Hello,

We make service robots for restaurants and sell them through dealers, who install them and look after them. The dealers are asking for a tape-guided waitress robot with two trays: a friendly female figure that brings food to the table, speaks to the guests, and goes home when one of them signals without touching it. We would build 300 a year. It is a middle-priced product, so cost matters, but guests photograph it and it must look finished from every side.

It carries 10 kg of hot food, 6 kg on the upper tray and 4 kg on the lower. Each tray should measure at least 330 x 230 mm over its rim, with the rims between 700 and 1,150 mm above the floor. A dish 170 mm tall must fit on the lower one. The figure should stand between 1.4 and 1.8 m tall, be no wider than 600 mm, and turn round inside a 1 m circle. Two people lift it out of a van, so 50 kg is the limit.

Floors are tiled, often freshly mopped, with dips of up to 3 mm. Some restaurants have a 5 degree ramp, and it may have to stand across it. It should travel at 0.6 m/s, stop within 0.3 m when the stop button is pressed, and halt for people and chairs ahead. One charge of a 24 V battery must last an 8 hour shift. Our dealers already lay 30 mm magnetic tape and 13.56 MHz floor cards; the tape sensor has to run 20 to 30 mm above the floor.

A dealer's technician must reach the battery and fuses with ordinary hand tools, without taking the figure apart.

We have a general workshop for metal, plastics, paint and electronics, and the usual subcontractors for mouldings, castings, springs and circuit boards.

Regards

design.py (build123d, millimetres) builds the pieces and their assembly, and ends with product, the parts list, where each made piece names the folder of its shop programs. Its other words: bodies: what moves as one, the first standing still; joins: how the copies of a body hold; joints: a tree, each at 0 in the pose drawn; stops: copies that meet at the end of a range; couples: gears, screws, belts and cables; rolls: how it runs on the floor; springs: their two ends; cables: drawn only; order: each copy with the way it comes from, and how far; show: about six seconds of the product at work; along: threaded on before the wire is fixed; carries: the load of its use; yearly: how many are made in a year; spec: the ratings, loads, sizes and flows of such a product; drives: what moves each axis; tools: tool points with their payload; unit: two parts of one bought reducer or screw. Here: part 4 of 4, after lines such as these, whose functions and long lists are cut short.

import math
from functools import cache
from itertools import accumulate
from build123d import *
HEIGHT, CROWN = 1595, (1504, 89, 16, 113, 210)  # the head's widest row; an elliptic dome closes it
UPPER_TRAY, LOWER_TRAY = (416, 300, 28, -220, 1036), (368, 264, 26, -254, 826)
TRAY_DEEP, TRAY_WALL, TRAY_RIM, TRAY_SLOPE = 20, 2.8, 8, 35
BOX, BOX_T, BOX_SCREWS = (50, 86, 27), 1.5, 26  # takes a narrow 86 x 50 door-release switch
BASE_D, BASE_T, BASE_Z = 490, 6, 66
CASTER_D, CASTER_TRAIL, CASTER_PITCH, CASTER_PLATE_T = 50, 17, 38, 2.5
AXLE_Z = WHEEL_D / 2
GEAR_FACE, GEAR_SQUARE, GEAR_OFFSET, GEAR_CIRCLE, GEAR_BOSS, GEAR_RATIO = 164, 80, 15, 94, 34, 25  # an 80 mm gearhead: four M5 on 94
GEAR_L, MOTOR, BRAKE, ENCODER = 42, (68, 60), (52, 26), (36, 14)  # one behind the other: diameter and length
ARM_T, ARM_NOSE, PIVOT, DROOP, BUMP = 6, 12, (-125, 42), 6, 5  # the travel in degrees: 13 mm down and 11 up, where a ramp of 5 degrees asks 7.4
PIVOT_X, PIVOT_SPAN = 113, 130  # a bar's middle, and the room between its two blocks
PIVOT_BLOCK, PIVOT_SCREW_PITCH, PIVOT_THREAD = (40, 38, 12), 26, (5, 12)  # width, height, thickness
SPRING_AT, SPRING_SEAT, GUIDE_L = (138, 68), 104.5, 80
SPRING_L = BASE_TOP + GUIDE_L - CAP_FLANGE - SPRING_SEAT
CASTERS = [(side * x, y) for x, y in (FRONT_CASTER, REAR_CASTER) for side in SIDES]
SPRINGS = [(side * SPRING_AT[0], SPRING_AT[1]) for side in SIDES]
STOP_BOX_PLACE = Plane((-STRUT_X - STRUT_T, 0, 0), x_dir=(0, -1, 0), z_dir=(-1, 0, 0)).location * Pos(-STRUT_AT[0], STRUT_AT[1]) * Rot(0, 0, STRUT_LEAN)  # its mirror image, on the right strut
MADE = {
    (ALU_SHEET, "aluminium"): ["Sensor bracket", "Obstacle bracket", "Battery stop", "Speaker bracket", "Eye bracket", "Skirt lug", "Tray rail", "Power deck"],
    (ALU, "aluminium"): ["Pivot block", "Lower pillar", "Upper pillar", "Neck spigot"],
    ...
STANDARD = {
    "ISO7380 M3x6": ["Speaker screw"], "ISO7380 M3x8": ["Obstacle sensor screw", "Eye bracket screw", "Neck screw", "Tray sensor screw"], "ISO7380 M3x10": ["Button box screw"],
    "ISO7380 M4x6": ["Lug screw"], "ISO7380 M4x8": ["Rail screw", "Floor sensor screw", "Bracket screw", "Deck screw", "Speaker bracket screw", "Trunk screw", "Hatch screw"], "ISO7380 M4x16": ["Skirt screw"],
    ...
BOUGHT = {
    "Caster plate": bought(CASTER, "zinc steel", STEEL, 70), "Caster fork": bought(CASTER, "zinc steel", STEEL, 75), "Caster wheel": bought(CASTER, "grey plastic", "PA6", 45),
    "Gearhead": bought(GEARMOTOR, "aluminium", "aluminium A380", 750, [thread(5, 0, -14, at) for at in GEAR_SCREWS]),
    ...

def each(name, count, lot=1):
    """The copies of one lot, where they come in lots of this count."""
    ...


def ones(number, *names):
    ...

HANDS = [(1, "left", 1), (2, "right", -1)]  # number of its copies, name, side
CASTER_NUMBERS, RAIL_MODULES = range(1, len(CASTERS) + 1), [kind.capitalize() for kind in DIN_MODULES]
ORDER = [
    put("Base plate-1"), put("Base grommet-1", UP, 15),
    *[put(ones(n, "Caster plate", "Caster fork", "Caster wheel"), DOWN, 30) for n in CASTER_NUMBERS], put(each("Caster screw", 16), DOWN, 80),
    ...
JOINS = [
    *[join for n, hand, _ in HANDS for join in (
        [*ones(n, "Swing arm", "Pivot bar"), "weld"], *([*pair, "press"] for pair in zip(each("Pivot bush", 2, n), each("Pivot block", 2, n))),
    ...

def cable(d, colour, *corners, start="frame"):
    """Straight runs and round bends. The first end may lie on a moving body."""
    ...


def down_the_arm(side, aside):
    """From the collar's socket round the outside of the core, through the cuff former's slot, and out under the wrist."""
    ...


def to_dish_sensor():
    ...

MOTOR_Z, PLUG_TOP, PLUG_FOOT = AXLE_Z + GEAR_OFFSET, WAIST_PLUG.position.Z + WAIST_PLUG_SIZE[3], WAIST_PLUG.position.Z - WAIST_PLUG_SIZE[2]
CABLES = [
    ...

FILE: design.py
    cable(2.5, "black", *down_the_arm(-1, -2.5), *to_dish_sensor()),
    cable(2.5, "black", *down_the_arm(-1, 3.5), *[(STOP_BOX_PLACE * Pos(0, 0, z)).position for z in (-26, BOX[2] - 16)]),
]

WHEEL_RPM = 120
product = {
    "name": "Waitress robot with two trays",
    "yearly": 300,
    "pieces": {
        **{name: {"folder": name.lower().replace(" ", "_"), "material": material, "finish": finish} for (material, finish), names in MADE.items() for name in names},
        **{name: {"bought": size} for size, names in STANDARD.items() for name in names},
        **BOUGHT},
    "bodies": {
        "frame": ["Base plate-1"],
        **{f"{hand} cradle": ones(n, "Pivot bar", "Swing arm", "Spring seat", "Gearhead", "Motor", "Brake", "Encoder") + each("Gearhead screw", 4, n) + each("Seat screw", 2, n) for n, hand, _ in HANDS},
        **{f"{hand} wheel": ones(n, "Gearhead shaft", "Wheel hub", "Tyre", "Wheel washer", "Wheel lock washer", "Wheel screw") for n, hand, _ in HANDS},
        **{f"{hand} rotor": [f"Motor rotor-{n}"] for n, hand, _ in HANDS},
        **{f"caster {part} {n}": [f"Caster {part}-{n}"] for n in CASTER_NUMBERS for part in ("fork", "wheel")}},
    "joins": JOINS,
    "joints": [
        *[joint for _, hand, side in HANDS for joint in (
            {"name": f"{hand} swing", "type": "hinge", "on": "frame", "moves": f"{hand} cradle", "at": [side * (PIVOT_X + (PIVOT_SPAN + PIVOT_BLOCK[2]) / 2), *PIVOT], "axis": [1, 0, 0], "range": [-DROOP, BUMP]},
            {"name": f"{hand} wheel", "type": "hinge", "on": f"{hand} cradle", "moves": f"{hand} wheel", "at": [side * (GEAR_FACE - 5), 0, AXLE_Z], "axis": [1, 0, 0]},
            {"name": f"{hand} rotor", "type": "hinge", "on": f"{hand} cradle", "moves": f"{hand} rotor", "at": [side * (GEAR_FACE - GEAR_L - 4), 0, MOTOR_Z], "axis": [1, 0, 0]})],
        *[joint for n, (x, y) in enumerate(CASTERS, 1) for joint in (
            {"name": f"caster swivel {n}", "type": "hinge", "on": "frame", "moves": f"caster fork {n}", "at": [x, y, BASE_Z - 6], "axis": [0, 0, 1]},
            {"name": f"caster wheel {n}", "type": "hinge", "on": f"caster fork {n}", "moves": f"caster wheel {n}", "at": [x, y + CASTER_TRAIL, CASTER_D / 2], "axis": [1, 0, 0]})]],
    "stops": [{"joint": f"{hand} swing", "at": at, "between": ones(n, "Spring seat", stop)} for n, hand, _ in HANDS for at, stop in ((-DROOP, "Buffer"), (BUMP, "Spring cap"))],
    "couples": [{"follows": f"{hand} rotor", "drive": f"{hand} wheel", "ratio": GEAR_RATIO, "between": ones(n, "Motor rotor", "Gearhead shaft"), "unit": True} for n, hand, _ in HANDS],
    "springs": [{"copy": f"Wheel spring-{n}", "from": [f"{hand} cradle", [*at, SPRING_SEAT]], "to": ["frame", [*at, SPRING_SEAT + SPRING_L]]} for (n, hand, _), at in zip(HANDS, SPRINGS)],
    "rolls": {"along": [0, -1, 0], "wheels": [[f"{hand} wheel", f"Tyre-{n}"] for n, hand, _ in HANDS] + [[f"caster wheel {n}", f"Caster wheel-{n}"] for n in CASTER_NUMBERS]},
    # 60 W at 3000 rpm is 0.19 N m; the gearbox passes nearly two thirds of it. The two wheels push 94 N; full trays on a ramp of 5 degrees ask 61 N, of which 46 N is weight.
    # Without current the two brakes hold 79 N. The controller keeps to 100 rpm, 0.67 m/s, from which they stop it within 0.25 m; on a ramp it keeps to half that speed.
    # On wet tile (friction 0.3) the tyres pass 55 N of braking: slowing at 1 m/s2 on the level asks 39 N, and at 0.3 m/s2 down the ramp 47 N.
    "drives": [{"joint": f"{hand} wheel", "by": ones(n, "Motor", "Motor rotor"), "rated": 3, "peak": 6, "speed": 6 * WHEEL_RPM, "brake": True} for n, hand, _ in HANDS],
    "tools": [{"on": f"{name} tray-1", "at": [0, tray[3], tray[4] - TRAY_DEEP + TRAY_WALL], "payload_kg": kg} for name, tray, kg in (("Upper", UPPER_TRAY, 6), ("Lower", LOWER_TRAY, 4))],
    "carries": [{"on": ["Upper tray-1"], "newtons": 60}, {"on": ["Lower tray-1"], "newtons": 40}],
    "cables": CABLES,
    "order": ORDER,
    "show": [
        {"move": {"roll": 900}, "seconds": 2.6},
        {"light": True, "seconds": 1.2},
        {"move": {"roll": 800, **{f"caster swivel {n}": 180 for n in CASTER_NUMBERS}}, "seconds": 0.7},
        {"move": {"roll": 200}, "seconds": 1.7}],
    "spec": {"grams": 40000, "size": [None, None, HEIGHT], "volts": 24, "run_hours": 8},
}
